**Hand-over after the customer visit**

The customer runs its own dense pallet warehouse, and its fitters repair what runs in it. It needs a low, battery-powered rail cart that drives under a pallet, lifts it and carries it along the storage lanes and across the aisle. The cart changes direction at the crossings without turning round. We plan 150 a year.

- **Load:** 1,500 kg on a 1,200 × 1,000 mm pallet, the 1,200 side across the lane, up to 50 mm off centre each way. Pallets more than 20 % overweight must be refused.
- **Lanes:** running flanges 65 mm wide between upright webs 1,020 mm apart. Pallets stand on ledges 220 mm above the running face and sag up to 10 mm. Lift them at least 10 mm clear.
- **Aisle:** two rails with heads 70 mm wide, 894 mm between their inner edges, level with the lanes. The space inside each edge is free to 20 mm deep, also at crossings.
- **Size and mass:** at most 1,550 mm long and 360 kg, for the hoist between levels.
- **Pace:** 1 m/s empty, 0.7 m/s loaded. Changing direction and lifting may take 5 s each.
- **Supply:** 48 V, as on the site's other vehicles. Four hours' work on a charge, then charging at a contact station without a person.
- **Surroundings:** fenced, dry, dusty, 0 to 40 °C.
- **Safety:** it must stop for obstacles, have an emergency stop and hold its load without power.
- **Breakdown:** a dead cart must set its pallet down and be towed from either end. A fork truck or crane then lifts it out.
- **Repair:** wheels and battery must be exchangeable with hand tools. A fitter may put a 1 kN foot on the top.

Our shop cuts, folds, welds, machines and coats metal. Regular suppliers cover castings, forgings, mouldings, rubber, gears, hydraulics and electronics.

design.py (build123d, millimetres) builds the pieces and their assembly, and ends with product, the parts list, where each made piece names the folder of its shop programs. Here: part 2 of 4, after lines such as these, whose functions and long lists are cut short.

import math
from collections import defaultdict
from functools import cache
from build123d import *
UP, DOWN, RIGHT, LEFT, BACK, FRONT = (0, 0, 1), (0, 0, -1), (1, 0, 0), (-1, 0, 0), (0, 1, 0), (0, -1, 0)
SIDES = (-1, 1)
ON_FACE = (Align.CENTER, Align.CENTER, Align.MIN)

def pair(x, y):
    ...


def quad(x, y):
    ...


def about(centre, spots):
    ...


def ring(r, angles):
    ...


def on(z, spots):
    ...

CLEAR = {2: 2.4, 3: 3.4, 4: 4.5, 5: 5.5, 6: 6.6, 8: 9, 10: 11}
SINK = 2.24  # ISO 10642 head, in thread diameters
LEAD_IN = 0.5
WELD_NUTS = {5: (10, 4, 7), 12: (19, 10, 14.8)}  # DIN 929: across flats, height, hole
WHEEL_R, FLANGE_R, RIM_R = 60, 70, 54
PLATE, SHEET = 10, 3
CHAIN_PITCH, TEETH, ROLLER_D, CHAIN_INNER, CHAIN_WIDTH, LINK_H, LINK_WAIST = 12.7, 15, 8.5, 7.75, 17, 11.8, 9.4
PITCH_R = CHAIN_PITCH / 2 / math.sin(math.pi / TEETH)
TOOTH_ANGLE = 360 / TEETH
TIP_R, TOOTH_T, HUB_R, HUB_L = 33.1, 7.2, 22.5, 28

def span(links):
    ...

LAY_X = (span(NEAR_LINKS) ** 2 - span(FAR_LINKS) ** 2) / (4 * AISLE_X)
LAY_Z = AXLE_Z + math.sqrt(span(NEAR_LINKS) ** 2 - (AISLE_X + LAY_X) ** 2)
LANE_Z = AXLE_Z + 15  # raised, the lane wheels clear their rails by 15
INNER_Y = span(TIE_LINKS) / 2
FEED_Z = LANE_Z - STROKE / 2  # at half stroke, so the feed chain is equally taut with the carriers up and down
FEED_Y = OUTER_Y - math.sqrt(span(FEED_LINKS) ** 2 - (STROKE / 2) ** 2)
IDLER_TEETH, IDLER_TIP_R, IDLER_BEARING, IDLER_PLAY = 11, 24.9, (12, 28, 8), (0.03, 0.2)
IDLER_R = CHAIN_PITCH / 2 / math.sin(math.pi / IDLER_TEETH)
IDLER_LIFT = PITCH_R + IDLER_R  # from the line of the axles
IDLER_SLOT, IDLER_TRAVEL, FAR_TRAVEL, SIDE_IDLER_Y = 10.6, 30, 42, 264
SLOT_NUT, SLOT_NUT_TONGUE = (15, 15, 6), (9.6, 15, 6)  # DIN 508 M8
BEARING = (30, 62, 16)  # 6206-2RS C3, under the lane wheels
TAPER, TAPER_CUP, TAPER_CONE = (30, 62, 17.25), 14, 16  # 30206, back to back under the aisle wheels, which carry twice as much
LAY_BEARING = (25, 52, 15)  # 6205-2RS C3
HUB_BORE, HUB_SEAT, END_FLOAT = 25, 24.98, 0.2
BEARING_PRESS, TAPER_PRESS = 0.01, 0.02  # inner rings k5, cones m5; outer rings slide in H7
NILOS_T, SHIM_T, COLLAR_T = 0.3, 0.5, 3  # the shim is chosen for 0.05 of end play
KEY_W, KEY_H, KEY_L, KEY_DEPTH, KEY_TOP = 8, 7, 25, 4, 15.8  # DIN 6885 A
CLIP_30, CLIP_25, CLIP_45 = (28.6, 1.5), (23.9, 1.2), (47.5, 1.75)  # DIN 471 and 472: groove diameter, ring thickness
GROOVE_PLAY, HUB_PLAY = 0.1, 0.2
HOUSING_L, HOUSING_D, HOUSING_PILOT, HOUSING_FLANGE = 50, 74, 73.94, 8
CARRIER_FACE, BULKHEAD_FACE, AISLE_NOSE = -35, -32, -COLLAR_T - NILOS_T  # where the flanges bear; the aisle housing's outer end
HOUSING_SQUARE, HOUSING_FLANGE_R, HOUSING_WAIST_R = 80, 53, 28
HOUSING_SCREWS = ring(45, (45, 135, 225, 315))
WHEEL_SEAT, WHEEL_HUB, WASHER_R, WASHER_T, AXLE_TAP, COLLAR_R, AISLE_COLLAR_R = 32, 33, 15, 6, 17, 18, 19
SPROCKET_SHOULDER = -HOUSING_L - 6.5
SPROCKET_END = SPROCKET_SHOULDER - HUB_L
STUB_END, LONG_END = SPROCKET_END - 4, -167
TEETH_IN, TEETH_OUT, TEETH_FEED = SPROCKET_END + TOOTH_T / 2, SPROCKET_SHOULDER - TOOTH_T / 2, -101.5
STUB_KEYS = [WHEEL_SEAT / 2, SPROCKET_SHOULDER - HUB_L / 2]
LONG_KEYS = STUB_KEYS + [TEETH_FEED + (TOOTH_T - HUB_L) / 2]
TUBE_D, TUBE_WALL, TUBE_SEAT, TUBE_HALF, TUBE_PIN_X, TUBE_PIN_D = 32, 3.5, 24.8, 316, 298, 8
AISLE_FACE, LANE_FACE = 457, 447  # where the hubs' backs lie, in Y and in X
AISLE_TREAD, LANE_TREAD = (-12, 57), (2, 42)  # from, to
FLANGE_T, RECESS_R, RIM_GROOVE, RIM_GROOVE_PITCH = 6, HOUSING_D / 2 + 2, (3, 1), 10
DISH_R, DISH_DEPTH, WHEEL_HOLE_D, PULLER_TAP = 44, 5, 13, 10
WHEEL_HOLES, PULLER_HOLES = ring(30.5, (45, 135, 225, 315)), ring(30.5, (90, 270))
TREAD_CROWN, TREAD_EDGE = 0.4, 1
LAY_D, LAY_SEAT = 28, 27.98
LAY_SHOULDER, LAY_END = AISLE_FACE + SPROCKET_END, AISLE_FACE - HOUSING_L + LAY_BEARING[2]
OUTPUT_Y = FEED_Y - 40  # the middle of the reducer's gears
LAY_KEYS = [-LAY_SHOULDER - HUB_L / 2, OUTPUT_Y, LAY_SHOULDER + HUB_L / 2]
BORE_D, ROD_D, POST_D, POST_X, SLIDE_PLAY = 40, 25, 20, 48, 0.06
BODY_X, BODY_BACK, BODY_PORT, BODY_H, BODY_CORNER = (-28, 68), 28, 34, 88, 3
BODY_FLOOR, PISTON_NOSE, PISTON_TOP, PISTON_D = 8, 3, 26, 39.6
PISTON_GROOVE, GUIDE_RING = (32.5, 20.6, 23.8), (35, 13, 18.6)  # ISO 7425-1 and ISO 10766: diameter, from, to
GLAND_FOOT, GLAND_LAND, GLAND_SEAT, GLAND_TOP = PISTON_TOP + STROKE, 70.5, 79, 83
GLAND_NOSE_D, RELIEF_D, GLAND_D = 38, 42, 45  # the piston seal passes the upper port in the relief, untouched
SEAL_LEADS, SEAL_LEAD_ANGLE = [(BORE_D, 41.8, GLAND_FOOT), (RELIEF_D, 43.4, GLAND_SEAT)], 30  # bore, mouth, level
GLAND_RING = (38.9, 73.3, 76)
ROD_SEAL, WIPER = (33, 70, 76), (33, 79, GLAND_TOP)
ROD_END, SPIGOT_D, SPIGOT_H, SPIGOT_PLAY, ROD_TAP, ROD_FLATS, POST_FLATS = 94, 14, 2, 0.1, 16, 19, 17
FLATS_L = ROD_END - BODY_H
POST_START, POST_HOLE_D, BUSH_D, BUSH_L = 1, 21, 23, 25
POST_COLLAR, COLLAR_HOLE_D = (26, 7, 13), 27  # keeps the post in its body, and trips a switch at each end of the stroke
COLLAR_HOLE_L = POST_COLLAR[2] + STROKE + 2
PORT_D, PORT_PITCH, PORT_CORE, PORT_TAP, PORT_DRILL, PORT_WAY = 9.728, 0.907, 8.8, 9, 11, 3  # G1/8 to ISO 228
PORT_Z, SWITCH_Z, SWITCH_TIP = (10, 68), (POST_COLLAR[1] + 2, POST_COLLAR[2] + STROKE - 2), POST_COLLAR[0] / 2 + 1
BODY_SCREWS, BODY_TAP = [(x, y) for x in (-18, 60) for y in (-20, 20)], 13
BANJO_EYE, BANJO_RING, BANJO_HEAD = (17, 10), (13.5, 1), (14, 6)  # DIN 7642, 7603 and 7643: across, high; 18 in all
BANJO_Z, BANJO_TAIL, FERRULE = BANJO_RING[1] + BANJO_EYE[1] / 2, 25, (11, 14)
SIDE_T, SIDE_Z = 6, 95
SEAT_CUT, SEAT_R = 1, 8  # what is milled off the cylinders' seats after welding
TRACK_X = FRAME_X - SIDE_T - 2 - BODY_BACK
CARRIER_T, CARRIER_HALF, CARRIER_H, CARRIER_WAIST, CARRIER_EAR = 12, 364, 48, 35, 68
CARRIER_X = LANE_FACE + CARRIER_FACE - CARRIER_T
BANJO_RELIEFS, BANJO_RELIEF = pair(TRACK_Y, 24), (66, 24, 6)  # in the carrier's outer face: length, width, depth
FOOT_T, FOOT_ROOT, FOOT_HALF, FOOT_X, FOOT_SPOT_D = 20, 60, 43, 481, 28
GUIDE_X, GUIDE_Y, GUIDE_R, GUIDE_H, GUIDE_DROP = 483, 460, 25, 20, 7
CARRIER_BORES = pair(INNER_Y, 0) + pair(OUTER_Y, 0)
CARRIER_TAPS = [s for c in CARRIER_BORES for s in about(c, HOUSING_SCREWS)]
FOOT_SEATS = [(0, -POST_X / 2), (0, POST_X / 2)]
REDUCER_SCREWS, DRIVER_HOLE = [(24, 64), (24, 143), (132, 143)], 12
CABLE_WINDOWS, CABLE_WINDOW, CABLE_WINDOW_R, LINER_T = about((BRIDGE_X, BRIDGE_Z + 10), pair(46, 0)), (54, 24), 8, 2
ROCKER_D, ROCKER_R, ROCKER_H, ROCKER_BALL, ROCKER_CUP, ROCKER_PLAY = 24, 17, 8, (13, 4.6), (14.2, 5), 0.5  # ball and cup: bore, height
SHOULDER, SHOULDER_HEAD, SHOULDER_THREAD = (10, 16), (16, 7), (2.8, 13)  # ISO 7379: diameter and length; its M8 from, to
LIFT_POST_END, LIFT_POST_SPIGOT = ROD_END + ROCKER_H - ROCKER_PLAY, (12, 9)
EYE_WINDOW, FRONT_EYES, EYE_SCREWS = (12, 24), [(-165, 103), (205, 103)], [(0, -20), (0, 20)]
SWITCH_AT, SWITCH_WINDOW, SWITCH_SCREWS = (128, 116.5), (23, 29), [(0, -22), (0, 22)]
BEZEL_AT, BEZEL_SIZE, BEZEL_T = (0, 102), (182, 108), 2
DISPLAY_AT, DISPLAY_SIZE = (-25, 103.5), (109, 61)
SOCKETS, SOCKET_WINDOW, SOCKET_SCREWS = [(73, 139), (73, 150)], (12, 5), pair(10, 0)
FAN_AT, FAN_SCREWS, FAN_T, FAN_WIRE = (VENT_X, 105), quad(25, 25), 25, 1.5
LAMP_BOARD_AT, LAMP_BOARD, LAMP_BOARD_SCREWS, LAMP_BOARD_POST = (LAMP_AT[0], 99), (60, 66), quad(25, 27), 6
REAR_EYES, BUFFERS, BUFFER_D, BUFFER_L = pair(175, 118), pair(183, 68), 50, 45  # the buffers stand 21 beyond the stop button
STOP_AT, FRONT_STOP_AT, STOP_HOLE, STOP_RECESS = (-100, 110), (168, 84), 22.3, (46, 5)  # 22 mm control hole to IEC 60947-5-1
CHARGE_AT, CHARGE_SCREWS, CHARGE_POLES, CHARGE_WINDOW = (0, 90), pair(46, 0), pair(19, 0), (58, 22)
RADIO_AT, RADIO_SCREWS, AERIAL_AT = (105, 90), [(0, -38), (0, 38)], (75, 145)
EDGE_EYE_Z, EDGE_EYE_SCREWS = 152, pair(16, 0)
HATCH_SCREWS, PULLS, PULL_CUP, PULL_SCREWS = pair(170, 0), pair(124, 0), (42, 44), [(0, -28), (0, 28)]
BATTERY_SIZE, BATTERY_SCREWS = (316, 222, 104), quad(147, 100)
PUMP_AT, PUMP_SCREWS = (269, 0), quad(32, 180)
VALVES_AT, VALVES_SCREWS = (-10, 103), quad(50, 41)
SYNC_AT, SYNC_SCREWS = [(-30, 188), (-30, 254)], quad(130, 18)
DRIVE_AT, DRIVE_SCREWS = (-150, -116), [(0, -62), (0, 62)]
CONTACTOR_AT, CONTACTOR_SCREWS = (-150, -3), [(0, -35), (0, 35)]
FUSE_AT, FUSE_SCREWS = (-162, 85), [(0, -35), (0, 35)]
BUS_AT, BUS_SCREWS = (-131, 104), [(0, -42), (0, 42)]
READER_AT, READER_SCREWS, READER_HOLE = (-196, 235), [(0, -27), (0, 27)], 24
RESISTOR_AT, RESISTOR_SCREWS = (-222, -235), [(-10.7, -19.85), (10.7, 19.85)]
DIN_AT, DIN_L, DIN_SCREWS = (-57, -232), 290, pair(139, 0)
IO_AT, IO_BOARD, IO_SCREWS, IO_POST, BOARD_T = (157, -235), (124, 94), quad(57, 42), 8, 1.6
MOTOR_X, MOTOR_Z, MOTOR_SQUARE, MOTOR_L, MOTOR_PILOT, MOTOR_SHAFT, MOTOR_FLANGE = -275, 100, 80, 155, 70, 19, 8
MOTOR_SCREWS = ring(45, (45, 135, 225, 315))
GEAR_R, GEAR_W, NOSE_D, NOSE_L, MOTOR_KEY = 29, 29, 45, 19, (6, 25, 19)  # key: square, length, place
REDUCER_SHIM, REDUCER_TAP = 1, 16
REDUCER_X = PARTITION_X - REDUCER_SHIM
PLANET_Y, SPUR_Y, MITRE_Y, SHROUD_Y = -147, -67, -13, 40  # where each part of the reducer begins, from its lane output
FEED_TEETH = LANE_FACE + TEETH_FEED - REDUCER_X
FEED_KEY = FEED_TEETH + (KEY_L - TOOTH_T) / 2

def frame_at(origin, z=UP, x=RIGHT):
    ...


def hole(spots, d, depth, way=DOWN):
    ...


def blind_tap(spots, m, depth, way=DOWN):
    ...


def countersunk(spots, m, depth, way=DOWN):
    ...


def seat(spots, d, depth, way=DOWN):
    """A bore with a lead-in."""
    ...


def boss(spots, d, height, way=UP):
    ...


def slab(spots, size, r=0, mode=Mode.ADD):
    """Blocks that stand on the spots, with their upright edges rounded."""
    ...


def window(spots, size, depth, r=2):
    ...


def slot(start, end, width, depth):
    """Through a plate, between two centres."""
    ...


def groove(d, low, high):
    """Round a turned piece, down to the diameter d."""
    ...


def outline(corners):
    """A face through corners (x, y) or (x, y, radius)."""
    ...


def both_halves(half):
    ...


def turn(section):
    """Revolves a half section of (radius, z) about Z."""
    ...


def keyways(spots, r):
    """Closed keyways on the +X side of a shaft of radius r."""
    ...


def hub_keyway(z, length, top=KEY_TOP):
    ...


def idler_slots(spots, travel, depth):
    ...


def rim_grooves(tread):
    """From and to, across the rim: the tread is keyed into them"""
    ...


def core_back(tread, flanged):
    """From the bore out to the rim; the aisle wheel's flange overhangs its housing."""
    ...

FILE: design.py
def core_front(tread):
    """From the rim in to the bore."""
    face, pocket = tread[1], WASHER_R + 0.5
    floor = face - DISH_DEPTH
    return [(RIM_R, face), (DISH_R + 1, face), (DISH_R - 2, floor), (19, floor), (19, floor - 1.5), (pocket, floor - 1.5), (pocket, WHEEL_HUB), (HUB_BORE / 2, WHEEL_HUB)]


def wheel_core(tread, flanged):
    floor = tread[1] - DISH_DEPTH
    with BuildPart() as core:
        turn([*core_back(tread, flanged), *core_front(tread), (HUB_BORE / 2, LEAD_IN)])
        for low, high in rim_grooves(tread):
            groove(2 * (RIM_R - RIM_GROOVE[1]), low, high)
        hub_keyway(0, tread[1])
        hole(on(floor, WHEEL_HOLES), WHEEL_HOLE_D, floor)
        blind_tap(on(floor, PULLER_HOLES), 5, PULLER_TAP)
    return core.part


def make_aisle_wheel():
    return wheel_core(AISLE_TREAD, True)


def make_lane_wheel():
    return wheel_core(LANE_TREAD, False)


def tyre(tread, crown):
    """Cast polyurethane of 95 Shore A, good for 10 kg a mm of width.

    The lane wheels carry 6 and the aisle wheels 6.7, or 9.8 at the rail's edge with the rated pallet 50 off centre each way and the hardest braking.
    """
    (start, end), edge, root = tread, WHEEL_R - crown, RIM_R - RIM_GROOVE[1]
    ribs = [c for low, high in rim_grooves(tread) for c in ((RIM_R, low), (root, low), (root, high), (RIM_R, high))]
    top = [(edge, start)] + [(WHEEL_R, (start + end) / 2)] * bool(crown) + [(edge, end - TREAD_EDGE), (edge - TREAD_EDGE, end)]
    with BuildPart() as ring:
        turn([(RIM_R, start), *top, (RIM_R, end), *reversed(ribs)])
    return ring.part


def make_aisle_tread():
    return tyre(AISLE_TREAD, 0)


def make_lane_tread():
    return tyre(LANE_TREAD, TREAD_CROWN)


WASHER = [(CLEAR[8] / 2, 0), (WASHER_R, 0), (WASHER_R, WASHER_T - 1), (WASHER_R - 1, WASHER_T), (SINK * 4, WASHER_T), (CLEAR[8] / 2, WASHER_T - (SINK * 8 - CLEAR[8]) / 2)]


def make_wheel_washer():
    with BuildPart() as washer:
        turn(WASHER)
    return washer.part


RACE_R, CONE_R = (BEARING[0] + BEARING_PRESS) / 2, (TAPER[0] + TAPER_PRESS) / 2
LANE_COLLAR = [(HUB_SEAT / 2, -LEAD_IN), (RACE_R - LEAD_IN, -LEAD_IN), (RACE_R, -2 * LEAD_IN), (RACE_R, -BEARING[2]),
               (COLLAR_R, -BEARING[2]), (COLLAR_R, BEARING[2] - HOUSING_L), (RACE_R, BEARING[2] - HOUSING_L)]
AISLE_COLLAR = [(HUB_SEAT / 2, 0), (AISLE_COLLAR_R, 0), (AISLE_COLLAR_R, -COLLAR_T), (CONE_R, -COLLAR_T)]


def axle_side(kind):
    """The outside of a stub, long or aisle axle from the wheel end inward, without its circlip grooves."""
    c, hub, step = LEAD_IN, HUB_SEAT / 2, TEETH_FEED + TOOTH_T / 2 - HUB_L - 1
    tail = [(hub, step), (TUBE_SEAT / 2, step - 1), (TUBE_SEAT / 2, LONG_END + 1), (TUBE_SEAT / 2 - 1, LONG_END)] if kind == "Long" else [(hub, STUB_END + c), (hub - c, STUB_END)]
    collar, race = (AISLE_COLLAR, CONE_R) if kind == "Aisle" else (LANE_COLLAR, RACE_R)
    return [(hub - 1, WHEEL_SEAT), (hub, WHEEL_SEAT - 1), *collar, (race, SPROCKET_SHOULDER + c), (race - c, SPROCKET_SHOULDER), (hub, SPROCKET_SHOULDER), *tail]


def axle_grooves(kind):
    return [(*CLIP_30, -HOUSING_L - (kind == "Aisle") * (NILOS_T + SHIM_T)), (*CLIP_25, SPROCKET_END - HUB_PLAY)]


def axle(kind):
    side = axle_side(kind)
    with BuildPart() as shaft:
        turn([(0, side[0][1]), *side, (0, side[-1][1])])
        for d, t, z in axle_grooves(kind):
            groove(d, z - t - GROOVE_PLAY, z)
        keyways(LONG_KEYS if kind == "Long" else STUB_KEYS, HUB_BORE / 2)
        blind_tap([(0, 0, WHEEL_SEAT)], 8, AXLE_TAP)
        if kind == "Long":
            hole([(HUB_BORE, 0, TUBE_PIN_X - LANE_FACE)], TUBE_PIN_D, 2 * HUB_BORE, LEFT)
    return shaft.part


def make_stub_axle():
    return axle("Stub")


def make_long_axle():
    return axle("Long")


def make_aisle_axle():
    return axle("Aisle")


def make_cross_tube():
    with BuildPart() as tube:
        Cylinder(TUBE_D / 2, 2 * TUBE_HALF)
        hole([(0, 0, TUBE_HALF)], TUBE_D - 2 * TUBE_WALL, 2 * TUBE_HALF)
        hole([(TUBE_D, 0, s * TUBE_PIN_X) for s in SIDES], TUBE_PIN_D, 2 * TUBE_D, LEFT)
    return tube.part


LAY_RACE = (LAY_BEARING[0] + BEARING_PRESS) / 2
LAY_SIDE = [(LAY_RACE - LEAD_IN, LAY_END), (LAY_RACE, LAY_END - LEAD_IN), (LAY_RACE, LAY_SHOULDER), (LAY_SEAT / 2 - LEAD_IN, LAY_SHOULDER), (LAY_SEAT / 2, LAY_SHOULDER - LEAD_IN)]


def make_lay_shaft():
    with BuildPart() as shaft:
        turn([(0, LAY_END), *LAY_SIDE, *[(r, -z) for r, z in reversed(LAY_SIDE)], (0, -LAY_END)])
        keyways(LAY_KEYS[::2], HUB_BORE / 2)
        keyways(LAY_KEYS[1:2], LAY_D / 2)
    return shaft.part


def housing_tail(face):
    """The pilot and the flange, which bears at face."""
    r = HOUSING_PILOT / 2
    return [(r - 1, -HOUSING_L), (r, 1 - HOUSING_L), (r, face), (HOUSING_FLANGE_R, face), (HOUSING_FLANGE_R, face + HOUSING_FLANGE)]


def housing_nose(face, nose):
    return [(HOUSING_D / 2, face + HOUSING_FLANGE), (HOUSING_D / 2, nose - 1), (HOUSING_D / 2 - 1, nose)]


def ring_seat(mouth, floor):
    r, c = BEARING[1] / 2, math.copysign(LEAD_IN, floor - mouth)
    return [(r + LEAD_IN, mouth), (r, mouth + c), (r, floor), (HOUSING_WAIST_R, floor)]


LANE_HOUSING, AISLE_HOUSING = (CARRIER_FACE, 0, BEARING[2] + END_FLOAT / 2), (BULKHEAD_FACE, AISLE_NOSE, TAPER[2])  # flange, outer end, depth of the seats
LAY_SEAT_R, CAP_FLOOR = LAY_BEARING[1] / 2, LAY_BEARING[2] - HOUSING_L
CAP_SEAT = [(LAY_SEAT_R + LEAD_IN, -HOUSING_L), (LAY_SEAT_R, LEAD_IN - HOUSING_L), (LAY_SEAT_R, CAP_FLOOR), (23, CAP_FLOOR), (23, CAP_FLOOR + 3), (16, CAP_FLOOR + 3)]


def flanged_housing(face, section):
    with BuildPart() as housing:
        turn(housing_tail(face) + section)
        slab([(0, 0, -HOUSING_L)], (HOUSING_SQUARE, HOUSING_SQUARE, HOUSING_L), mode=Mode.INTERSECT)
        hole(on(face + HOUSING_FLANGE, HOUSING_SCREWS), CLEAR[8], HOUSING_FLANGE)
    return housing.part


def wheel_housing(face, nose, depth):
    return flanged_housing(face, housing_nose(face, nose) + ring_seat(nose, nose - depth) + ring_seat(-HOUSING_L, depth - HOUSING_L)[::-1])


def make_bearing_housing():
    return wheel_housing(*LANE_HOUSING)


def make_aisle_housing():
    return wheel_housing(*AISLE_HOUSING)


def make_bearing_cap():
    return flanged_housing(BULKHEAD_FACE, [(CAP_SEAT[-1][0], BULKHEAD_FACE + HOUSING_FLANGE)] + CAP_SEAT[::-1])


def make_carrier():
    """x runs along the lane, y is the height above the axles; the feet are welded to z = 0."""
    h, ear, waist, reach = CARRIER_H, CARRIER_EAR, CARRIER_WAIST, HOUSING_SQUARE / 2 + 3
    half = [(CARRIER_HALF, -h, 8), (CARRIER_HALF, h, 8), (SIDE_IDLER_Y + 24, h, 8), (SIDE_IDLER_Y + 13, ear, 6), (SIDE_IDLER_Y - 13, ear, 6), (SIDE_IDLER_Y - 22, waist, 12),
            (INNER_Y + reach + 14, waist, 12), (INNER_Y + reach, h, 8), (19, h, 6), (13, ear, 6)]
    with BuildPart() as plate:
        extrude(outline(both_halves(half)), amount=CARRIER_T, dir=UP)
        idler_slots([(y, IDLER_LIFT) for y in (-SIDE_IDLER_Y, 0, SIDE_IDLER_Y)], IDLER_TRAVEL, CARRIER_T)
        with BuildSketch():  # clears the head of each lower banjo by 3
            with Locations(*BANJO_RELIEFS):
                SlotOverall(*BANJO_RELIEF[:2], rotation=90)
        extrude(amount=BANJO_RELIEF[2], mode=Mode.SUBTRACT)
        hole([(y, z - LANE_Z, CARRIER_T) for y, z in REDUCER_SCREWS if z < SIDE_Z], DRIVER_HOLE, CARRIER_T)  # lets the driver through to the reducer's lower screw
        hole(on(CARRIER_T, CARRIER_BORES), HOUSING_D, CARRIER_T)
        hole(on(CARRIER_T, CARRIER_TAPS), 8, CARRIER_T)
    return plate.part


def make_carrier_foot():
    """Its root is spread wide, and welded all round with the ends of the bead dressed."""
    root, tip = CARRIER_X + CARRIER_T - TRACK_X, FOOT_X - TRACK_X
    half = [(root, FOOT_ROOT), (root + 8, FOOT_ROOT, 8), (root + 33, FOOT_HALF, 10), (tip, FOOT_HALF, 10)]
    with BuildPart() as foot:
        extrude(outline([(c[0], -c[1], *c[2:]) for c in half] + half[::-1]), amount=FOOT_T, dir=UP)
        hole(on(FOOT_T, FOOT_SEATS), FOOT_SPOT_D, SEAT_CUT)
        seat(on(FOOT_T - SEAT_CUT, FOOT_SEATS), SPIGOT_D, SPIGOT_H + LEAD_IN)
        countersunk(on(0, FOOT_SEATS), 8, FOOT_T, UP)
    return foot.part


# Cylinders

def cylinder_body(hand):
    """hand is the side, in y, of its ports and switches."""
    face, inward = hand * BODY_PORT, (0, -hand, 0)
    with BuildPart() as body:
        slab([((BODY_X[0] + BODY_X[1]) / 2, hand * (BODY_PORT - BODY_BACK) / 2, 0)], (BODY_X[1] - BODY_X[0], BODY_PORT + BODY_BACK, BODY_H), BODY_CORNER)
        seat([(0, 0, BODY_H)], GLAND_D, BODY_H - GLAND_SEAT)
        hole([(0, 0, GLAND_SEAT)], RELIEF_D, GLAND_SEAT - GLAND_FOOT)
        hole([(0, 0, GLAND_FOOT)], BORE_D, GLAND_FOOT - BODY_FLOOR)  # honed to Ra 0.2
        for bore, mouth, z in SEAL_LEADS:
            with Locations(frame_at((0, 0, z), DOWN)):
                Cone(mouth / 2, bore / 2, (mouth - bore) / 2 / math.tan(math.radians(SEAL_LEAD_ANGLE)), align=ON_FACE, mode=Mode.SUBTRACT)
        hole([(0, 0, GLAND_TOP)], CLIP_45[0], CLIP_45[1] + GROOVE_PLAY, UP)
        seat([(POST_X, 0, BODY_H)], BUSH_D, BUSH_L)
        hole([(POST_X, 0, BODY_H)], POST_HOLE_D, BODY_H)
        hole([(POST_X, 0, 0)], COLLAR_HOLE_D, COLLAR_HOLE_L, UP)
        ports = [(0, face, z) for z in PORT_Z]
        hole(ports, PORT_D, PORT_TAP, inward)
        hole(ports, PORT_CORE, PORT_DRILL, inward)
        hole(ports, PORT_WAY, BODY_PORT - BORE_D / 2 + 1, inward)
        hole([(POST_X, face, z) for z in SWITCH_Z], 8, BODY_PORT - 9, inward)  # M8 x 1 for the switches that see the post's collar
        blind_tap(on(0, BODY_SCREWS), 6, BODY_TAP, UP)
    return body.part


def make_cylinder_body_a():
    return cylinder_body(1)


def make_cylinder_body_b():
    return cylinder_body(-1)


def rod_head(d, bevel, end=ROD_END, spigot=(SPIGOT_D, SPIGOT_H)):
    """From the spigot that centres what it carries, over the neck with the flats, down to the sliding diameter."""
    r, pilot, top = (d - SLIDE_PLAY) / 2, (spigot[0] - SPIGOT_PLAY) / 2, end + spigot[1]
    return [(pilot - LEAD_IN, top), (pilot, top - LEAD_IN), (pilot, end), (r - bevel[0], end), (r - bevel[0], BODY_H), (r, BODY_H - bevel[1])]


def turn_rod(side, across):
    """With its thread, and two flats for the spanner that holds it while its screw is turned."""
    top, end = side[0][1], side[2][1]
    turn([(0, top), *side, (0, side[-1][1])])
    blind_tap([(0, 0, top)], 8, ROD_TAP)
    slab([(0, s * across, end - FLATS_L) for s in SIDES], (ROD_D, across, FLATS_L), mode=Mode.SUBTRACT)


SEAL_BEVEL = (1.1, 3)  # 20 degrees, to pass the rod seal
ROD_R, POST_R = (ROD_D - SLIDE_PLAY) / 2, (POST_D - SLIDE_PLAY) / 2
PISTON_SIDE = rod_head(ROD_D, SEAL_BEVEL) + [(ROD_R, PISTON_TOP), (PISTON_D / 2 - LEAD_IN, PISTON_TOP), (PISTON_D / 2, PISTON_TOP - LEAD_IN), (PISTON_D / 2, BODY_FLOOR + PISTON_NOSE + LEAD_IN),
                                             (PISTON_D / 2 - LEAD_IN, BODY_FLOOR + PISTON_NOSE), (12, BODY_FLOOR + PISTON_NOSE), (12, BODY_FLOOR)]
POST_BEVEL, POST_FOOT = (0.3, 1), [(POST_R, POST_COLLAR[2]), (POST_COLLAR[0] / 2, POST_COLLAR[2]), (POST_COLLAR[0] / 2, POST_COLLAR[1]), (8, POST_COLLAR[1]), (8, POST_START)]
POST_SIDE = rod_head(POST_D, POST_BEVEL) + POST_FOOT
LIFT_POST_SIDE = rod_head(POST_D, POST_BEVEL, LIFT_POST_END, LIFT_POST_SPIGOT) + POST_FOOT


def make_piston_rod():
    with BuildPart() as rod:
        turn_rod(PISTON_SIDE, ROD_FLATS)
        groove(*PISTON_GROOVE)
        groove(*GUIDE_RING)
    return rod.part


def make_guide_post():
    with BuildPart() as post:
        turn_rod(POST_SIDE, POST_FLATS)
    return post.part


def make_lift_post():
    """It hangs in the bar support by a washer on its long spigot, so the bending bar does not cock it in its bush."""
    with BuildPart() as post:
        turn_rod(LIFT_POST_SIDE, POST_FLATS)
    return post.part


LAND_R = (RELIEF_D - SLIDE_PLAY) / 2
GLAND_SIDE = [(GLAND_NOSE_D / 2 - LEAD_IN, GLAND_FOOT), (GLAND_NOSE_D / 2, GLAND_FOOT + LEAD_IN), (GLAND_NOSE_D / 2, GLAND_LAND), (LAND_R - LEAD_IN, GLAND_LAND),
              (LAND_R, GLAND_LAND + LEAD_IN), (LAND_R, GLAND_SEAT), (GLAND_D / 2 - 0.1, GLAND_SEAT), (GLAND_D / 2 - 0.1, GLAND_TOP)]
GLAND_BORE = [(WIPER[0] / 2 + 0.3, GLAND_TOP), (WIPER[0] / 2, GLAND_TOP - 0.3), (WIPER[0] / 2, WIPER[1]), (ROD_D / 2, WIPER[1]), (ROD_D / 2, GLAND_FOOT)]


def make_gland():
    with BuildPart() as gland:
        turn(GLAND_SIDE + GLAND_BORE)
        groove(*GLAND_RING)
        hole([(0, 0, ROD_SEAL[1])], ROD_SEAL[0], ROD_SEAL[2] - ROD_SEAL[1], UP)
    return gland.part


# Circuit boards

def board(size, screws):
    with BuildPart() as laminate:
        slab([(0, 0, 0)], (*size, BOARD_T))
        hole(on(BOARD_T, screws), 3.2, BOARD_T)
    return laminate.part


def make_lamp_board():
    return board(LAMP_BOARD, LAMP_BOARD_SCREWS)


def make_io_board():
    return board(IO_BOARD, IO_SCREWS)

# Standard parts

def screw(standard, m, length):
    r, tip = m / 2, [(m / 2, 0.1 * m - length), (0.4 * m, -length), (0, -length)]
    head_r, socket = {2: 2, 3: 2.75, 4: 3.5, 5: 4.25, 6: 5, 8: 6.5, 10: 8}[m], 0.5 * m
    head = {"ISO4762": [(0, m), (0.9 * head_r, m), (head_r, 0.9 * m), (head_r, 0), (r, 0)],
            "ISO10642": [(0, 0), (SINK * r, 0), (r, r - SINK * r)],
            "ISO7380": [(0, 0.55 * m), (0.45 * m, 0.55 * m), (0.78 * m, 0.25 * m), (0.5 * m + 2.25, 0.08 * m), (0.5 * m + 2.25, 0), (r, 0)],
            "ISO7045": [(0, 0.8 * m), (0.55 * m, 0.8 * m), (0.93 * m, 0.35 * m), (0.93 * m, 0), (r, 0)]}[standard]
    with BuildPart() as part:
        turn(head + tip)
        with BuildSketch(Plane.XY.offset(head[0][1])):
            if standard == "ISO7045":
                Rectangle(m, 0.2 * m)
                Rectangle(0.2 * m, m)
            else:
                RegularPolygon(0.46 * m if standard == "ISO4762" else 0.36 * m, 6)
        extrude(amount=-0.8 * socket, mode=Mode.SUBTRACT)
    return part.part


def make_set_screw():
    with BuildPart() as part:
        turn([(0, 0), (3, 0), (3, -5.4), (2.4, -6), (0, -6)])
        with BuildSketch():
            RegularPolygon(1.7, 6)
        extrude(amount=-3, mode=Mode.SUBTRACT)
    return part.part


def nut(m, across, height):
    with BuildPart() as part:
        with BuildSketch():
            RegularPolygon(across / 2, 6, major_radius=False)
            Circle(m / 2, mode=Mode.SUBTRACT)
        extrude(amount=height)
    return part.part


def weld_nut(m):
    across, height, pilot = WELD_NUTS[m]
    with BuildPart() as part:
        add(nut(m, across, height))
        boss([(0, 0, 0)], pilot - 0.2, 0.8, DOWN)
        hole([(0, 0, 0)], m, 0.8)
    return part.part


def hexagon(across, z, height):
    with BuildSketch(mode=Mode.PRIVATE) as flats:
        RegularPolygon(across / 2, 6, major_radius=False)
    extrude(Pos(0, 0, z) * flats.sketch, amount=height)


def hexagon_bolt(length):
    with BuildPart() as bolt:
        turn([(0, 0), (4, 0), (4, 0.6 - length), (3.4, -length), (0, -length)])
        hexagon(13, 0, 5.3)
    return bolt.part


def make_slot_nut():
    with BuildPart() as part:
        slab([(0, 0, -SLOT_NUT[2])], SLOT_NUT)
        slab([(0, 0, 0)], SLOT_NUT_TONGUE)
        hole([(0, 0, SLOT_NUT_TONGUE[2])], 8, SLOT_NUT[2] + SLOT_NUT_TONGUE[2])
    return part.part


def make_shoulder_screw():
    (d, length), (head, high), neck = SHOULDER, SHOULDER_HEAD, 3.1
    top = length + high
    with BuildPart() as part:
        turn([(0, top), (head / 2 - 0.6, top), (head / 2, top - 0.6), (head / 2, length), (d / 2, length), (d / 2, 0), (neck, 0), (neck, -SHOULDER_THREAD[0]),
              (4, -SHOULDER_THREAD[0]), (4, 0.8 - SHOULDER_THREAD[1]), (3.2, -SHOULDER_THREAD[1]), (0, -SHOULDER_THREAD[1])])
        with BuildSketch(Plane.XY.offset(top)):
            RegularPolygon(2.5, 6, major_radius=False)
        extrude(amount=-4.2, mode=Mode.SUBTRACT)
    return part.part


ROCKER_CENTRE = ROCKER_H - ROCKER_BALL[1] + math.sqrt(ROCKER_R ** 2 - (ROCKER_BALL[0] / 2) ** 2)  # above the cup's underside, as are both washers


def make_spherical_washer():
    with BuildPart() as washer:
        add(sleeve(ROCKER_BALL[0], ROCKER_D, ROCKER_H))
        with Locations((0, 0, ROCKER_CENTRE)):
            Sphere(ROCKER_R, mode=Mode.INTERSECT)
    return washer.part


def make_conical_seat():
    """A cone of 120 degrees, greased."""
    slope = math.radians(30)
    with BuildPart() as cup:
        add(sleeve(ROCKER_CUP[0], ROCKER_D, ROCKER_CUP[1]))
        with Locations((0, 0, ROCKER_CENTRE - ROCKER_R / math.cos(slope))):
            Cone(0, ROCKER_D, ROCKER_D * math.tan(slope), align=ON_FACE, mode=Mode.SUBTRACT)
    return cup.part


def make_stud():
    with BuildPart() as stud:
        turn([(0, 0), (2.25, 0), (2.25, 0.8), (1.5, 0.8), (1.5, 15.6), (1.1, 16), (0, 16)])
    return stud.part


def standoff(m, across, height, stud):
    with BuildPart() as post:
        with BuildSketch():
            RegularPolygon(across / 2, 6, major_radius=False)
        extrude(amount=height)
        boss([(0, 0, 0)], m, stud, DOWN)
        hole([(0, 0, height)], m, stud + 1)
    return post.part


def sleeve(bore, d, length):
    with BuildPart() as part:
        turn([(bore / 2, 0), (d / 2, 0), (d / 2, length), (bore / 2, length)])
    return part.part


def bearing_ring(sizes, outer):
    """The balls are drawn as a band on the inner ring, which runs in the outer ring's groove"""
    bore, d, wide = sizes
    play, middle, band = 0.04 * outer, wide / 2, wide / 8
    split = (bore + 0.32 * (d - bore)) / 2 + play
    far = d / 2 if outer else bore / 2
    with BuildPart() as race:
        turn([(far, 0), (split, 0), (split, middle - 2 * band), (split + 1.5 * band, middle - band), (split + 1.5 * band, middle + band), (split, middle + 2 * band), (split, wide), (far, wide)])
    return race.part


def raceway(z):
    """The radius of a 30206 cup, z from its back."""
    return 24.7 + z * math.tan(math.radians(14))


def make_taper_cup():
    with BuildPart() as cup:
        turn([(raceway(0), 0), (TAPER[1] / 2, 0), (TAPER[1] / 2, TAPER_CUP), (raceway(TAPER_CUP), TAPER_CUP)])
    return cup.part


def make_taper_cone():
    """With its rollers and cage as one ring."""
    r, back, front = TAPER[0] / 2, TAPER[2], TAPER[2] - TAPER_CONE
    with BuildPart() as cone_ring:
        turn([(r, front), (19, front), (raceway(3) - 0.04, 3), (raceway(13) - 0.04, 13), (22, 15), (22, back), (r, back)])
    return cone_ring.part


def make_nilos_ring():
    """Clamped on the cone's back, its lip runs on the cup's face and keeps the grease in."""
    t, r, lip = NILOS_T, TAPER[1] / 2 - 1, TAPER_CUP - TAPER[2] + 0.03
    with BuildPart() as seal:
        turn([(CONE_R, 0), (r - t, 0), (r - t, lip), (r, lip), (r, t), (CONE_R, t)])
    return seal.part


def make_reducer_shim():
    with BuildPart() as shim:
        slab([(0, 0, 0)], (22, 22, REDUCER_SHIM), 2)
        slot((0, 0), (11, 0), CLEAR[10], REDUCER_SHIM)
    return shim.part


def make_key():
    with BuildPart() as key:
        with BuildSketch():
            SlotOverall(KEY_L, KEY_W)
        extrude(amount=KEY_H)
    return key.part


def circlip(groove, t, inside=False):
    way = -1 if inside else 1
    lug = groove / 2 + way * 2.6
    with BuildPart() as clip:
        with BuildSketch():
            Circle(groove / 2 + (0 if inside else 3))
            Circle(groove / 2 - (4 if inside else 0), mode=Mode.SUBTRACT)
            with Locations(*ring(lug, (-105, -75))):
                Circle(2.4)
                Circle(1, mode=Mode.SUBTRACT)
            Rectangle(3, groove, align=(Align.CENTER, Align.MAX), mode=Mode.SUBTRACT)
        extrude(amount=t)
    return clip.part


def make_spring_pin():
    with BuildPart() as pin:
        add(sleeve(5, TUBE_PIN_D, TUBE_D))
        slab([(3, 0, 0)], (3, 1, TUBE_D), mode=Mode.SUBTRACT)
    return pin.part


LIP = 0.4  # a seal's lips are drawn free, this far into what they press on


def u_cup(bore, d, h, outer_lip=LIP):
    r, w = bore / 2, (d - bore) / 2
    with BuildPart() as seal:
        turn([(r + 0.05 * w, 0), (r + w, 0), (r + w + outer_lip, 0.8 * h), (r + 0.88 * w, h), (r + 0.65 * w, 0.45 * h), (r + 0.35 * w, 0.45 * h), (r + 0.12 * w, h), (r - LIP, 0.8 * h)])
    return seal.part


def make_piston_seal():
    (d, low, high), r = PISTON_GROOVE, BORE_D / 2
    h = high - low
    with BuildPart() as seal:
        turn([(d / 2, 0), (r, 0), (r, 0.25 * h), (r + 2 * LIP, 0.4 * h), (r + 2 * LIP, 0.6 * h), (r, 0.75 * h), (r, h), (d / 2, h)])
    return seal.part


def make_guide_ring():
    d, low, high = GUIDE_RING
    with BuildPart() as band:
        add(sleeve(d, BORE_D - SLIDE_PLAY, high - low - GROOVE_PLAY))
        window([(BORE_D / 2, 0)], (BORE_D - d + 2, 2), high - low, 0)
    return band.part


def make_o_ring():
    with BuildPart() as seal:
        Torus(RELIEF_D / 2 - 1, 1)
    return seal.part


@cache
def tooth_gaps(teeth, pitch_r, tip_r):
    """A gap points along +X, as does the keyway."""
    seat_r, half = ROLLER_D / 2 + 0.1, math.radians(62)
    x, y = pitch_r - seat_r * math.cos(half), seat_r * math.sin(half)
    with BuildSketch(mode=Mode.PRIVATE) as gap:
        with BuildLine():
            ThreePointArc((x, y), (pitch_r - seat_r, 0), (x, -y))
            Polyline((x, -y), (tip_r + 0.3, -6.6), (tip_r + 0.3, 6.6), (x, y))
        make_face()
    with BuildSketch(mode=Mode.PRIVATE) as gaps:
        with PolarLocations(0, teeth):
            add(gap.sketch)
    return gaps.sketch


def tooth_row(z, teeth=TEETH, pitch_r=PITCH_R, tip_r=TIP_R):
    boss([(0, 0, z - TOOTH_T / 2)], 2 * tip_r, TOOTH_T)
    extrude(Pos(0, 0, z - TOOTH_T / 2) * tooth_gaps(teeth, pitch_r, tip_r), amount=TOOTH_T, dir=UP, mode=Mode.SUBTRACT)


def make_idler_sprocket():
    """With its bearing's outer ring."""
    _, d, wide = IDLER_BEARING
    with BuildPart() as wheel:
        tooth_row(wide / 2, IDLER_TEETH, IDLER_R, IDLER_TIP_R)
        hole([(0, 0, wide)], d, wide)
        add(bearing_ring(IDLER_BEARING, True))
    return wheel.part


def sprocket(rows):
    """The first row of teeth is centred on z = 0 and the hub points to +Z."""
    with BuildPart() as wheel:
        for z in rows:
            tooth_row(z)
        boss([(0, 0, -TOOTH_T / 2)], 2 * HUB_R, HUB_L)
        hole([(0, 0, -TOOTH_T / 2)], HUB_BORE, HUB_L, UP)
        hub_keyway(-TOOTH_T / 2, HUB_L)
        if len(rows) == 1:
            hole([(HUB_R, 0, HUB_L / 2)], 6, HUB_R - HUB_BORE / 2, LEFT)
    return wheel.part


def chain_pins(links, key_angle, run_angle):
    """Of a closed chain from a sprocket at the origin to one on +X, in step with the first one's teeth."""
    c, wrap = span(links), TEETH / 2
    run, phase = (links - TEETH) / 2, (90 - key_angle + run_angle) / TOOTH_ANGLE % 1
    pins = []
    for k in range(links):
        s = (k + phase) % (links / 2)
        x, y = (s * c / run, PITCH_R) if s < run else about((c, 0), ring(PITCH_R, [90 - (s - run) * 180 / wrap]))[0]
        pins.append((x, y) if k + phase < links / 2 else (c - x, -y))
    return pins


def chain(links, key_angle, run_angle):
    c, pins = span(links), chain_pins(links, key_angle, run_angle)
    with BuildSketch(mode=Mode.PRIVATE) as plates:
        with Locations((c / 2, 0)):
            SlotCenterToCenter(c, 2 * PITCH_R + LINK_WAIST - 2)
            SlotCenterToCenter(c, 2 * PITCH_R - LINK_WAIST + 2, mode=Mode.SUBTRACT)
        with Locations(*pins):
            Circle(LINK_H / 2)
    with BuildPart() as loop:
        for z in (CHAIN_INNER / 2, -CHAIN_WIDTH / 2):
            extrude(Pos(0, 0, z) * plates.sketch, amount=(CHAIN_WIDTH - CHAIN_INNER) / 2, dir=UP)
        boss(on(-CHAIN_INNER / 2, pins), ROLLER_D, CHAIN_INNER)
    return loop.part


def make_guide_stud():
    top, low = -GUIDE_DROP - 1, -GUIDE_DROP - GUIDE_H + 1
    with BuildPart() as stud:
        turn([(0, PLATE - 1), (6, PLATE - 1), (6, 0), (11, 0), (11, top), (8, top), (8, low), (11, low), (11, low - 2), (0, low - 2)])
        with BuildSketch(Plane.XY.offset(low - 2)):
            RegularPolygon(3, 6, major_radius=False)
        extrude(amount=6, mode=Mode.SUBTRACT)
    return stud.part


def make_guide_roller():
    top, low = -GUIDE_DROP, -GUIDE_DROP - GUIDE_H
    with BuildPart() as roller:
        turn([(11.2, top), (GUIDE_R, top, 2), (GUIDE_R, low, 2), (11.2, low), (11.2, low + 1.1), (8.03, low + 1.1), (8.03, top - 1.1), (11.2, top - 1.1)])
    return roller.part


def make_banjo():
    """G1/8 eye between two sealing rings on its hollow bolt, with the hose's crimped end along +X."""
    stack = 2 * BANJO_Z
    with BuildPart() as banjo:
        boss([(0, 0, 0)], PORT_D, 7, DOWN)
        boss([(0, 0, 0)], BANJO_RING[0], stack)
        boss([(0, 0, BANJO_RING[1])], *BANJO_EYE)
        hexagon(BANJO_HEAD[0], stack, BANJO_HEAD[1])
        boss([(0, 0, BANJO_Z)], 8, BANJO_TAIL, RIGHT)
        boss([(BANJO_TAIL, 0, BANJO_Z)], *FERRULE, LEFT)
        hole([(0, 0, -7)], 5, 16, UP)
        hole([(0, 0, BANJO_Z)], PORT_WAY, BANJO_TAIL, RIGHT)
    return banjo.part


# Travel drive

def make_motor():
    half = MOTOR_SQUARE / 2
    with BuildPart() as motor:
        slab([(0, 0, -MOTOR_L)], (MOTOR_SQUARE, MOTOR_SQUARE, MOTOR_L), 4)
        slab(on(-MOTOR_L, quad(half - 4, half - 4)), (20, 20, MOTOR_L - MOTOR_FLANGE), 5, Mode.SUBTRACT)
        boss([(0, 0, 0)], MOTOR_PILOT, 3)
        slab([(0, half + 7, -50), (0, half + 7, -145)], (26, 14, 22), 1)  # plugs: power with brake, encoder
        hole(on(0, MOTOR_SCREWS), CLEAR[5], MOTOR_FLANGE)
        hole([(0, 0, 3)], MOTOR_SHAFT + 0.06, MOTOR_L - 5)
        hole([(0, 0, -20)], 43, 75)
    return motor.part


def make_motor_rotor():
    with BuildPart() as rotor:
        r = MOTOR_SHAFT / 2
        turn([(0, 35), (r, 35), (r, -20.1), (21, -20.1), (21, -94.9), (r, -94.9), (r, 10 - MOTOR_L), (0, 10 - MOTOR_L)])
        add(frame_at((r - 3.5, 0, MOTOR_KEY[2]), RIGHT, UP) * make_motor_key(), mode=Mode.SUBTRACT)
    return rotor.part


def make_motor_key():
    with BuildPart(mode=Mode.PRIVATE) as key:
        with BuildSketch():
            SlotOverall(MOTOR_KEY[1], MOTOR_KEY[0])
        extrude(amount=MOTOR_KEY[0])
    return key.part


REDUCER_IN, REDUCER_LAY = (MOTOR_X + REDUCER_X, MOTOR_Z - FEED_Z), (LAY_X + REDUCER_X, LAY_Z - FEED_Z)
REDUCER_MOUNT = [(0, y - FEED_Y, z - FEED_Z) for y, z in REDUCER_SCREWS]
REDUCER_FLANGE = [(x, PLANET_Y, z) for x, z in about(REDUCER_IN, MOTOR_SCREWS)]
GEARS_Y, MITRE_R = OUTPUT_Y - FEED_Y - GEAR_W / 2, 25


def make_reducer():
    """Its origin is where the lane output leaves its mounting face.

    Two planetary stages follow the motor. Spur gears then turn the hollow aisle output, and a shaft below, whose mitre pair turns the lane output.
    """
    (x, z), (lay_x, lay_z), half = REDUCER_IN, REDUCER_LAY, MOTOR_SQUARE / 2
    with BuildPart() as case:
        slab([(x, PLANET_Y + 6, z - half)], (MOTOR_SQUARE, 12, MOTOR_SQUARE))
        boss([(x, PLANET_Y, z)], MOTOR_SQUARE, SPUR_Y - PLANET_Y, BACK)
        gears = outline([(0, -33, 10), (78, -33, 15), (90, 0, 20), (138, 24, 20), (138, 86, 30), (0, 86)])
        extrude(Pos(0, SPUR_Y) * (Plane.XZ * gears), amount=MITRE_Y - SPUR_Y, dir=BACK)
        boss([(0, 0, 0)], 66, 78, RIGHT)
        boss([(0, 0, 0)], NOSE_D, NOSE_L, LEFT)
        boss([(lay_x, MITRE_Y, lay_z)], 48, SHROUD_Y - MITRE_Y, BACK)  # hoses and leads lie on it
        slab([(10, -73, -12)], (20, 130, 100))  # the mounting wall
        hole([(x, PLANET_Y, z)], MOTOR_PILOT, 3.5, BACK)
        hole([(x, PLANET_Y, z)], 40.06, GEARS_Y - PLANET_Y, BACK)
        hole([(lay_x, SPUR_Y, lay_z)], 40.06, SHROUD_Y - SPUR_Y, BACK)
        hole([(x, GEARS_Y - 0.1, z), (lay_x, GEARS_Y - 0.1, lay_z)], 2 * GEAR_R + 2, GEAR_W + 0.2, BACK)
        hole([(-NOSE_L, 0, 0)], 30.06, NOSE_L + x, RIGHT)
        hole([(x - 5.1, 0, 0)], 2 * MITRE_R + 2, 10.2, RIGHT)
        hole(REDUCER_FLANGE, 5, 12, BACK)
        hole(REDUCER_MOUNT, 10, REDUCER_TAP, RIGHT)
    return case.part


def make_reducer_input():
    start = GEARS_Y - PLANET_Y
    with BuildPart() as gear:
        turn([(MOTOR_SHAFT / 2, 4), (20, 4), (20, start), (GEAR_R, start), (GEAR_R, start + GEAR_W), (0, start + GEAR_W), (0, 36), (MOTOR_SHAFT / 2, 36)])
        slab([(6.15, 0, 4)], (12.3, MOTOR_KEY[0], 32), mode=Mode.SUBTRACT)
    return gear.part


def make_aisle_output():
    length = SHROUD_Y - SPUR_Y
    with BuildPart() as gear:
        boss([(0, 0, SPUR_Y)], 40, length)
        boss([(0, 0, GEARS_Y)], 2 * GEAR_R, GEAR_W)
        hole([(0, 0, SHROUD_Y)], LAY_D, length)
        hub_keyway(SPUR_Y, length, KEY_TOP + (LAY_D - HUB_BORE) / 2)
    return gear.part


def make_lane_output():
    with BuildPart() as gear:
        shoulder, end = FEED_TEETH - TOOTH_T / 2, FEED_KEY + KEY_L / 2 + 1
        near, far = 5 - REDUCER_IN[0], -5 - REDUCER_IN[0]
        turn([(0, end), (12, end), (HUB_SEAT / 2, end - 0.5), (HUB_SEAT / 2, shoulder), (15, shoulder), (15, near), (MITRE_R, near), (MITRE_R, far), (0, far)])
        keyways([FEED_KEY], HUB_BORE / 2)
    return gear.part


# Hydraulic units

HOSE_LEVELS = (14, 36)  # of the six main hoses, which have room for two crimped ends and a bend each
FEED_PORTS, VALVE_PORTS = [(-58, -20, z) for z in HOSE_LEVELS], [(y, z) for y in (-22, 0, 22) for z in HOSE_LEVELS]
VALVES_HALF, VALVES_W, GAUGE_PORT = 79, 68, (-12, 28)
RETURN_CAPS, RETURN_CAP = [(x, VALVES_W / 2, 24) for x in (-20, 20)], (19, 12)  # the rod sides' relief cartridges: diameter and length


def make_power_pack():
    with BuildPart() as pack:
        slab([(0, 0, 0)], (86, 374, 6), 6)
        slab([(0, 0, 6)], (88, 70, 78), 4)  # pump and relief valve
        slab([(0, -103, 6)], (88, 136, 78), 14)  # tank
        boss([(0, 35, 45)], 80, 136, BACK)  # motor
        boss([(-31, -140, 84)], 26, 10)  # filler and breather, inboard of the bar
        slab([(-28, 150, 60)], (32, 44, 36), 4)  # starter
        boss([(-44, y, 88) for y in (138, 150, 162)], 8, 4, LEFT)
        boss([(x - 2, y, z) for x, y, z in FEED_PORTS], 9, 18, RIGHT)  # elbows: pressure, return
        boss([(x, y - 6, z) for x, y, z in FEED_PORTS], 11, 20, BACK)
        hole(on(6, PUMP_SCREWS), CLEAR[6], 6)
    return pack.part


def make_valve_block():
    with BuildPart() as valves:
        slab([(0, 0, 0)], (116, 96, 6), 6)
        slab([(0, 0, 0)], (2 * VALVES_HALF, VALVES_W, 44), 3)
        slab([(0, y, 44) for y in (-17, 17)], (56, 32, 32), 2)
        boss([(-72, y, 60) for y in (-17, 17)], 29, 144, RIGHT)  # solenoids
        slab([(0, 0, 76)], (24, 40, 8), 2)  # plug
        boss([(VALVES_HALF, y, z) for y, z in VALVE_PORTS], 12, 8, RIGHT)
        boss(RETURN_CAPS, *RETURN_CAP, BACK)
        hole([(-VALVES_HALF, *GAUGE_PORT)], PORT_D, PORT_DRILL, RIGHT)
        hole(on(6, VALVES_SCREWS), CLEAR[6], 6)
    return valves.part


def make_pressure_switch():
    with BuildPart() as switch:
        boss([(0, 0, 0)], PORT_D, 7, DOWN)
        with BuildSketch():
            RegularPolygon(9.5, 6, major_radius=False)
        extrude(amount=8)
        boss([(0, 0, 8)], 18, 16)
        boss([(0, 0, 18)], 7, 13, RIGHT)  # plug
    return switch.part


SYNC_PORTS = [(x, y) for x in (-84, -28, 28, 84) for y in (-14, 14)]


def make_synchroniser():
    """Four chambers on one rod, which send each cylinder the same volume."""
    with BuildPart() as sync:
        slab(on(0, pair(126, 0)), (24, 56, 6), 4)
        slab(on(0, [(x, 0) for x in (-112, -56, 0, 56, 112)]), (16, 60, 60), 2)
        boss([(-112, 0, 30)], 57, 224, RIGHT)
        boss(on(48, SYNC_PORTS), 11, 18)
        boss([(120, 0, z) for z in HOSE_LEVELS], 12, 4, RIGHT)
        hole(on(6, SYNC_SCREWS), CLEAR[6], 6)
    return sync.part


# Electrical units

def make_battery():
    w, d, h = BATTERY_SIZE
    with BuildPart() as battery:
        slab([(0, 0, 0)], BATTERY_SIZE, 4)
        slab(on(6, quad(w / 2 - 8, d / 2 - 8)), (30, 30, h), 6, Mode.SUBTRACT)
        slab(on(h - 30, pair(105, -10)), (64, 110, 30), 8, Mode.SUBTRACT)
        slab(on(h, pair(105, -10)), (18, 134, 8), 4)  # two carrying handles, with room for the fingers under them
        slab([(-70, d / 2 - 20, h - 26)], (70, 42, 26), mode=Mode.SUBTRACT)
        slab([(-60, d / 2 - 21, h - 36)], (36, 16, 10), 3, Mode.SUBTRACT)  # socket
        hole(on(6, BATTERY_SCREWS), CLEAR[6], 6)
    return battery.part


def make_battery_plug():
    with BuildPart() as plug:
        slab([(0, 0, 0)], (50, 38, 20), 3)
        slab([(0, -6, 20)], (30, 6, 5), 2)
        slab([(0, 0, -10)], (36, 16, 10), 3)
    return plug.part


def footed(size, screws, r=3):
    """A case on a flange with two ears."""
    reach = [max(size[k], 2 * abs(screws[1][k]) + 12) for k in (0, 1)]
    with BuildPart() as unit:
        slab([(0, 0, 0)], (*reach, 4), r)
        slab([(0, 0, 0)], size, r)
        hole(on(4, screws), CLEAR[4], 4)
    return unit.part


def make_servo_drive():
    with BuildPart() as drive:
        add(footed((52, 110, 66), DRIVE_SCREWS))
        slab(on(8, [(-22, y) for y in range(-45, 46, 10)]), (10, 5, 58), mode=Mode.SUBTRACT)  # fins
        slab([(14, 26, 66), (14, -26, 66)], (16, 46, 8), 1)  # plugs
        slab([(-6, 0, 66)], (20, 30, 26), 2)  # the motor's plug
    return drive.part


def make_contactor():
    with BuildPart() as contactor:
        add(footed((52, 58, 20), CONTACTOR_SCREWS))
        boss([(0, 0, 20)], 50, 36)
        boss(on(56, [(x, y) for x in (-8, 8) for y in (-14, 14)]), 10, 8)  # three studs, and one plug for coil and mirror contact
    return contactor.part


def make_fuse():
    with BuildPart() as fuse:
        add(footed((32, 58, 22), FUSE_SCREWS))
        boss([(0, y, 22) for y in (-20, 8, 20)], 10, 8)
    return fuse.part


def make_bus_bar():
    with BuildPart() as bus:
        add(footed((24, 72, 16), BUS_SCREWS))
        boss([(0, y, 16) for y in (-24, -8, 8, 24)], 10, 8)
    return bus.part


def make_code_reader():
    with BuildPart() as reader:
        add(footed((40, 42, 34), READER_SCREWS))
        boss([(0, 0, 0)], READER_HOLE - 2, 3, DOWN)
    return reader.part


def make_resistor():
    with BuildPart() as resistor:
        slab([(0, 0, 0)], (15, 50, 15), 1)
        slab(on(0, RESISTOR_SCREWS), (8, 10, 2), 1)
        boss([(0, -35, 8)], 4, 70, BACK)  # its two terminals
        hole(on(2, RESISTOR_SCREWS), 3.2, 2)
    return resistor.part


def make_din_rail():  # top hat 35 x 7.5 to EN 60715
    with BuildPart() as rail:
        extrude(Plane.YZ * outline(both_halves([(13.5, 0), (13.5, 6.5), (17.5, 6.5), (17.5, 7.5), (12.5, 7.5), (12.5, 1)])), amount=DIN_L / 2, both=True)
        hole(on(1, DIN_SCREWS), CLEAR[4], 1)
    return rail.part


def din_unit(width, height):
    """Snaps over the rail's lips; its terminals are in two rows on top."""
    with BuildPart() as unit:
        section = both_halves([(17.5, 7.5), (17.5, 6.5), (16.9, 6.5), (17.9, 4), (19.2, 4), (19.2, 12), (21, 12), (21, 4), (45, 4), (45, height - 14), (24, height - 14), (24, height)])
        extrude(Plane.YZ * outline(section), amount=width / 2, both=True)
        slab(on(height - 14, [(0, -35), (0, 35)]), (width - 3, 12, 8))
    return unit.part


def make_touch_panel():
    w, h = DISPLAY_SIZE
    with BuildPart() as panel:
        slab([(0, 0, -12)], (w + 10, h + 10, 12 + PLATE), 2)
        slab([(0, 0, PLATE)], (w - 0.4, h - 0.4, 1), 1)
        slab(on(-3, pair(50, 0)), (12, 100, 3), 3)
        hole(on(0, quad(50, 44)), CLEAR[3], 3)
    return panel.part


def make_data_socket():
    with BuildPart() as socket:
        slab([(0, 0, -5)], (26, 7, 5), 2)
        slab([(0, 0, -16)], (14, 7, 11), 2)
        slab([(0, 0, 0)], (SOCKET_WINDOW[0] - 0.4, SOCKET_WINDOW[1] - 0.4, BEZEL_T), 1.5)
        slab([(0, 0, -4)], (8.4, 2.6, 4 + BEZEL_T), 1.2, Mode.SUBTRACT)  # USB-C
        hole(on(0, SOCKET_SCREWS), 2, 5)
    return socket.part


def behind_window(size, screws, depth, nose):
    """A unit that is screwed to the back of an end plate and looks through its window."""
    with BuildPart() as unit:
        slab([(0, 0, -3)], (size[0] + 3, 2 * screws[1][1] + 8, 3), 3)
        slab([(0, 0, -depth)], (size[0] + 3, size[1] + 6, depth), 2)
        slab([(0, 0, 0)], (size[0] - 0.6, size[1] - 0.6, nose), 1)
        hole(on(0, screws), CLEAR[3], 3)
    return unit.part


def make_obstacle_sensor():
    return behind_window(EYE_WINDOW, EYE_SCREWS, 22, PLATE - 1)


def make_main_switch():
    with BuildPart() as switch:
        add(behind_window(SWITCH_WINDOW, SWITCH_SCREWS, 26, PLATE - 3))
        extrude(Plane.YZ * outline([(-11, PLATE - 3), (11, PLATE - 3), (11, PLATE - 2), (0, PLATE - 2), (-11, PLATE + 1)]), amount=8.5, both=True)
    return switch.part


def make_edge_sensor():
    with BuildPart() as sensor:
        slab([(0, 1, 0)], (44, 22, 22), 2)
        hole(on(22, EDGE_EYE_SCREWS), CLEAR[3], 22)
    return sensor.part


def barrel(d, length, nut):
    """A threaded sensor: its eye is at the origin and its lock nut bears at z = -nut."""
    with BuildPart() as sensor:
        boss([(0, 0, 0)], d, length, DOWN)
        with BuildSketch(Plane.XY.offset(-nut)):
            RegularPolygon(d / 2 + 2.5, 6, major_radius=False)
        extrude(amount=-4)
    return sensor.part


def make_stroke_switch():
    with BuildPart() as switch:
        add(barrel(8, 30, BODY_PORT - SWITCH_TIP))
        boss([(0, 0, -27)], 5, 7, RIGHT)  # its lead leaves sideways
    return switch.part


def make_fan():
    with BuildPart() as fan:
        slab([(0, 0, -FAN_T)], (60, 60, FAN_T), 4)
        hole([(0, 0, 0)], 57, FAN_T)
        boss([(0, 0, -2)], 28, FAN_T - 2, DOWN)
        slab([(0, 0, -FAN_T)], (58, 3, 2))
        slab([(0, 0, -FAN_T)], (3, 58, 2))
        hole(on(0, FAN_SCREWS), CLEAR[3], FAN_T)
    return fan.part


def make_fan_guard():
    with BuildPart() as guard:
        with BuildSketch():
            for r in (27.5, 20.5, 13.5):
                Circle(r)
                Circle(r - FAN_WIRE, mode=Mode.SUBTRACT)
            with PolarLocations(23, 4, 45):
                Rectangle(21, FAN_WIRE)
            with Locations(*FAN_SCREWS):
                Circle(CLEAR[3] / 2 + FAN_WIRE)
                Circle(CLEAR[3] / 2, mode=Mode.SUBTRACT)
        extrude(amount=FAN_WIRE)
    return guard.part


def make_stop_button():
    with BuildPart() as button:
        turn([(0, -6), (11, -6), (11, PLATE), (14.5, PLATE), (14.5, PLATE + 10), (20, PLATE + 12), (20, PLATE + 21, 5), (0, PLATE + 24)])
    return button.part


def make_stop_contacts():
    z = STOP_RECESS[1]
    with BuildPart() as contacts:
        boss([(0, 0, z)], 32, 14, DOWN)
        slab([(0, 0, z - 38)], (30, 38, 24), 2)
        hole([(0, 0, z)], 22, 13)
    return contacts.part


def make_charge_block():
    with BuildPart() as block:
        slab([(0, 0, 0)], (110, 50, 10), 6)
        hole(on(10, CHARGE_SCREWS), CLEAR[6], 10)
        hole(on(10, CHARGE_POLES), 8, 10)
    return block.part


def make_charge_contact():
    with BuildPart() as contact:
        turn([(0, -26), (4, -26), (4, 0), (15, 0), (15, 4, 1.5), (0, 4)])
    return contact.part


def make_radio():
    with BuildPart() as radio:
        slab([(0, 0, -3)], (40, 84, 3), 3)
        slab([(0, 0, -24)], (56, 66, 24), 4)
        hole(on(0, RADIO_SCREWS), CLEAR[3], 3)
    return radio.part


def make_aerial():
    with BuildPart() as aerial:
        turn([(0, -PLATE - 2), (6, -PLATE - 2), (6, 0), (17, 0), (15, 14, 6), (0, 14)])
    return aerial.part


def make_rescue_socket():
    with BuildPart() as socket:
        turn([(0, -PLATE - 2), (6, -PLATE - 2), (6, 0), (9, 0), (9, 3), (7.5, 3), (7.5, 12, 1), (0, 12)])
    return socket.part


def make_buffer():
    with BuildPart() as buffer:
        turn([(0, -PLATE), (5, -PLATE), (5, 0), (BUFFER_D / 2, 0), (BUFFER_D / 2, BUFFER_L, 4), (0, BUFFER_L)])
    return buffer.part


def grommet(wall):
    (w, h), t = CABLE_WINDOW, LINER_T
    with BuildPart() as liner:
        slab([(0, 0, -wall)], (w, h, wall), CABLE_WINDOW_R)
        slab([(0, 0, 0)], (w + 2 * t, h + 2 * t, 1), CABLE_WINDOW_R + t)
        slab([(0, 0, -wall)], (w - 2 * t, h - 2 * t, wall + 1), CABLE_WINDOW_R - t, Mode.SUBTRACT)
    return liner.part


def make_flush_pull():
    w, d = PULL_CUP
    with BuildPart() as pull:
        slab([(0, 0, 0)], (52, 68, 1.2), 4)
        slab([(0, 0, -10)], (w - 0.4, d - 0.4, 10), 4)
        slab([(0, 0, -8.8)], (w - 3, d - 3, 10), 3, Mode.SUBTRACT)
        slab([(0, 8, -8.8)], (26, 20, 10), 8)  # the folded grip
        hole(on(1.2, PULL_SCREWS), CLEAR[3], 1.2)
    return pull.part


# Assembly: each function places its copies, notes their body and joins, and returns its steps in order

PLACES, BODIES, JOINS, JOINTS, COUPLES, ROLLING = defaultdict(list), {"frame": []}, [], [], [], []
AISLE_TEETH = {-1: TEETH_OUT, 1: TEETH_IN}  # the right sprockets are turned round, so the two chains pass each other
CORNERS = [(sx, sy) for sy in SIDES for sx in SIDES]
LAY_KEY_ANGLE, AISLE_KEY_ANGLES, LANE_KEY_ANGLE = 87, {-1: 3, 1: 51}, 90  # a driven sprocket is half a tooth from its driver


def fit(name, place, body="frame"):
    PLACES[name].append(place)
    copy = f"{name}-{len(PLACES[name])}"
    BODIES.setdefault(body, []).append(copy)
    return copy


def join(kind, first, *others):
    JOINS.extend([first, other, kind] for other in others)


def turned(place, way):
    return [round(v, 6) for v in (place * Pos(*way)).position - place.position]


def put(copies, way=UP, travel=0, place=Location()):
    copies = [copies] if isinstance(copies, str) else copies
    return {"put": copies, "from": turned(place, way), "travel": travel} if travel else {"put": copies}


def group(name, steps, way, travel, place=Location()):
    return [{"group": name, "steps": steps}, put("@" + name, way, travel, place)]


def fasten(name, place, spots, way=UP, body="frame", travel=30):
    """Screws whose heads bear at the spots and look along way."""
    return put([fit(name, place * Plane(origin=s, z_dir=way).location, body) for s in spots], way, travel, place)
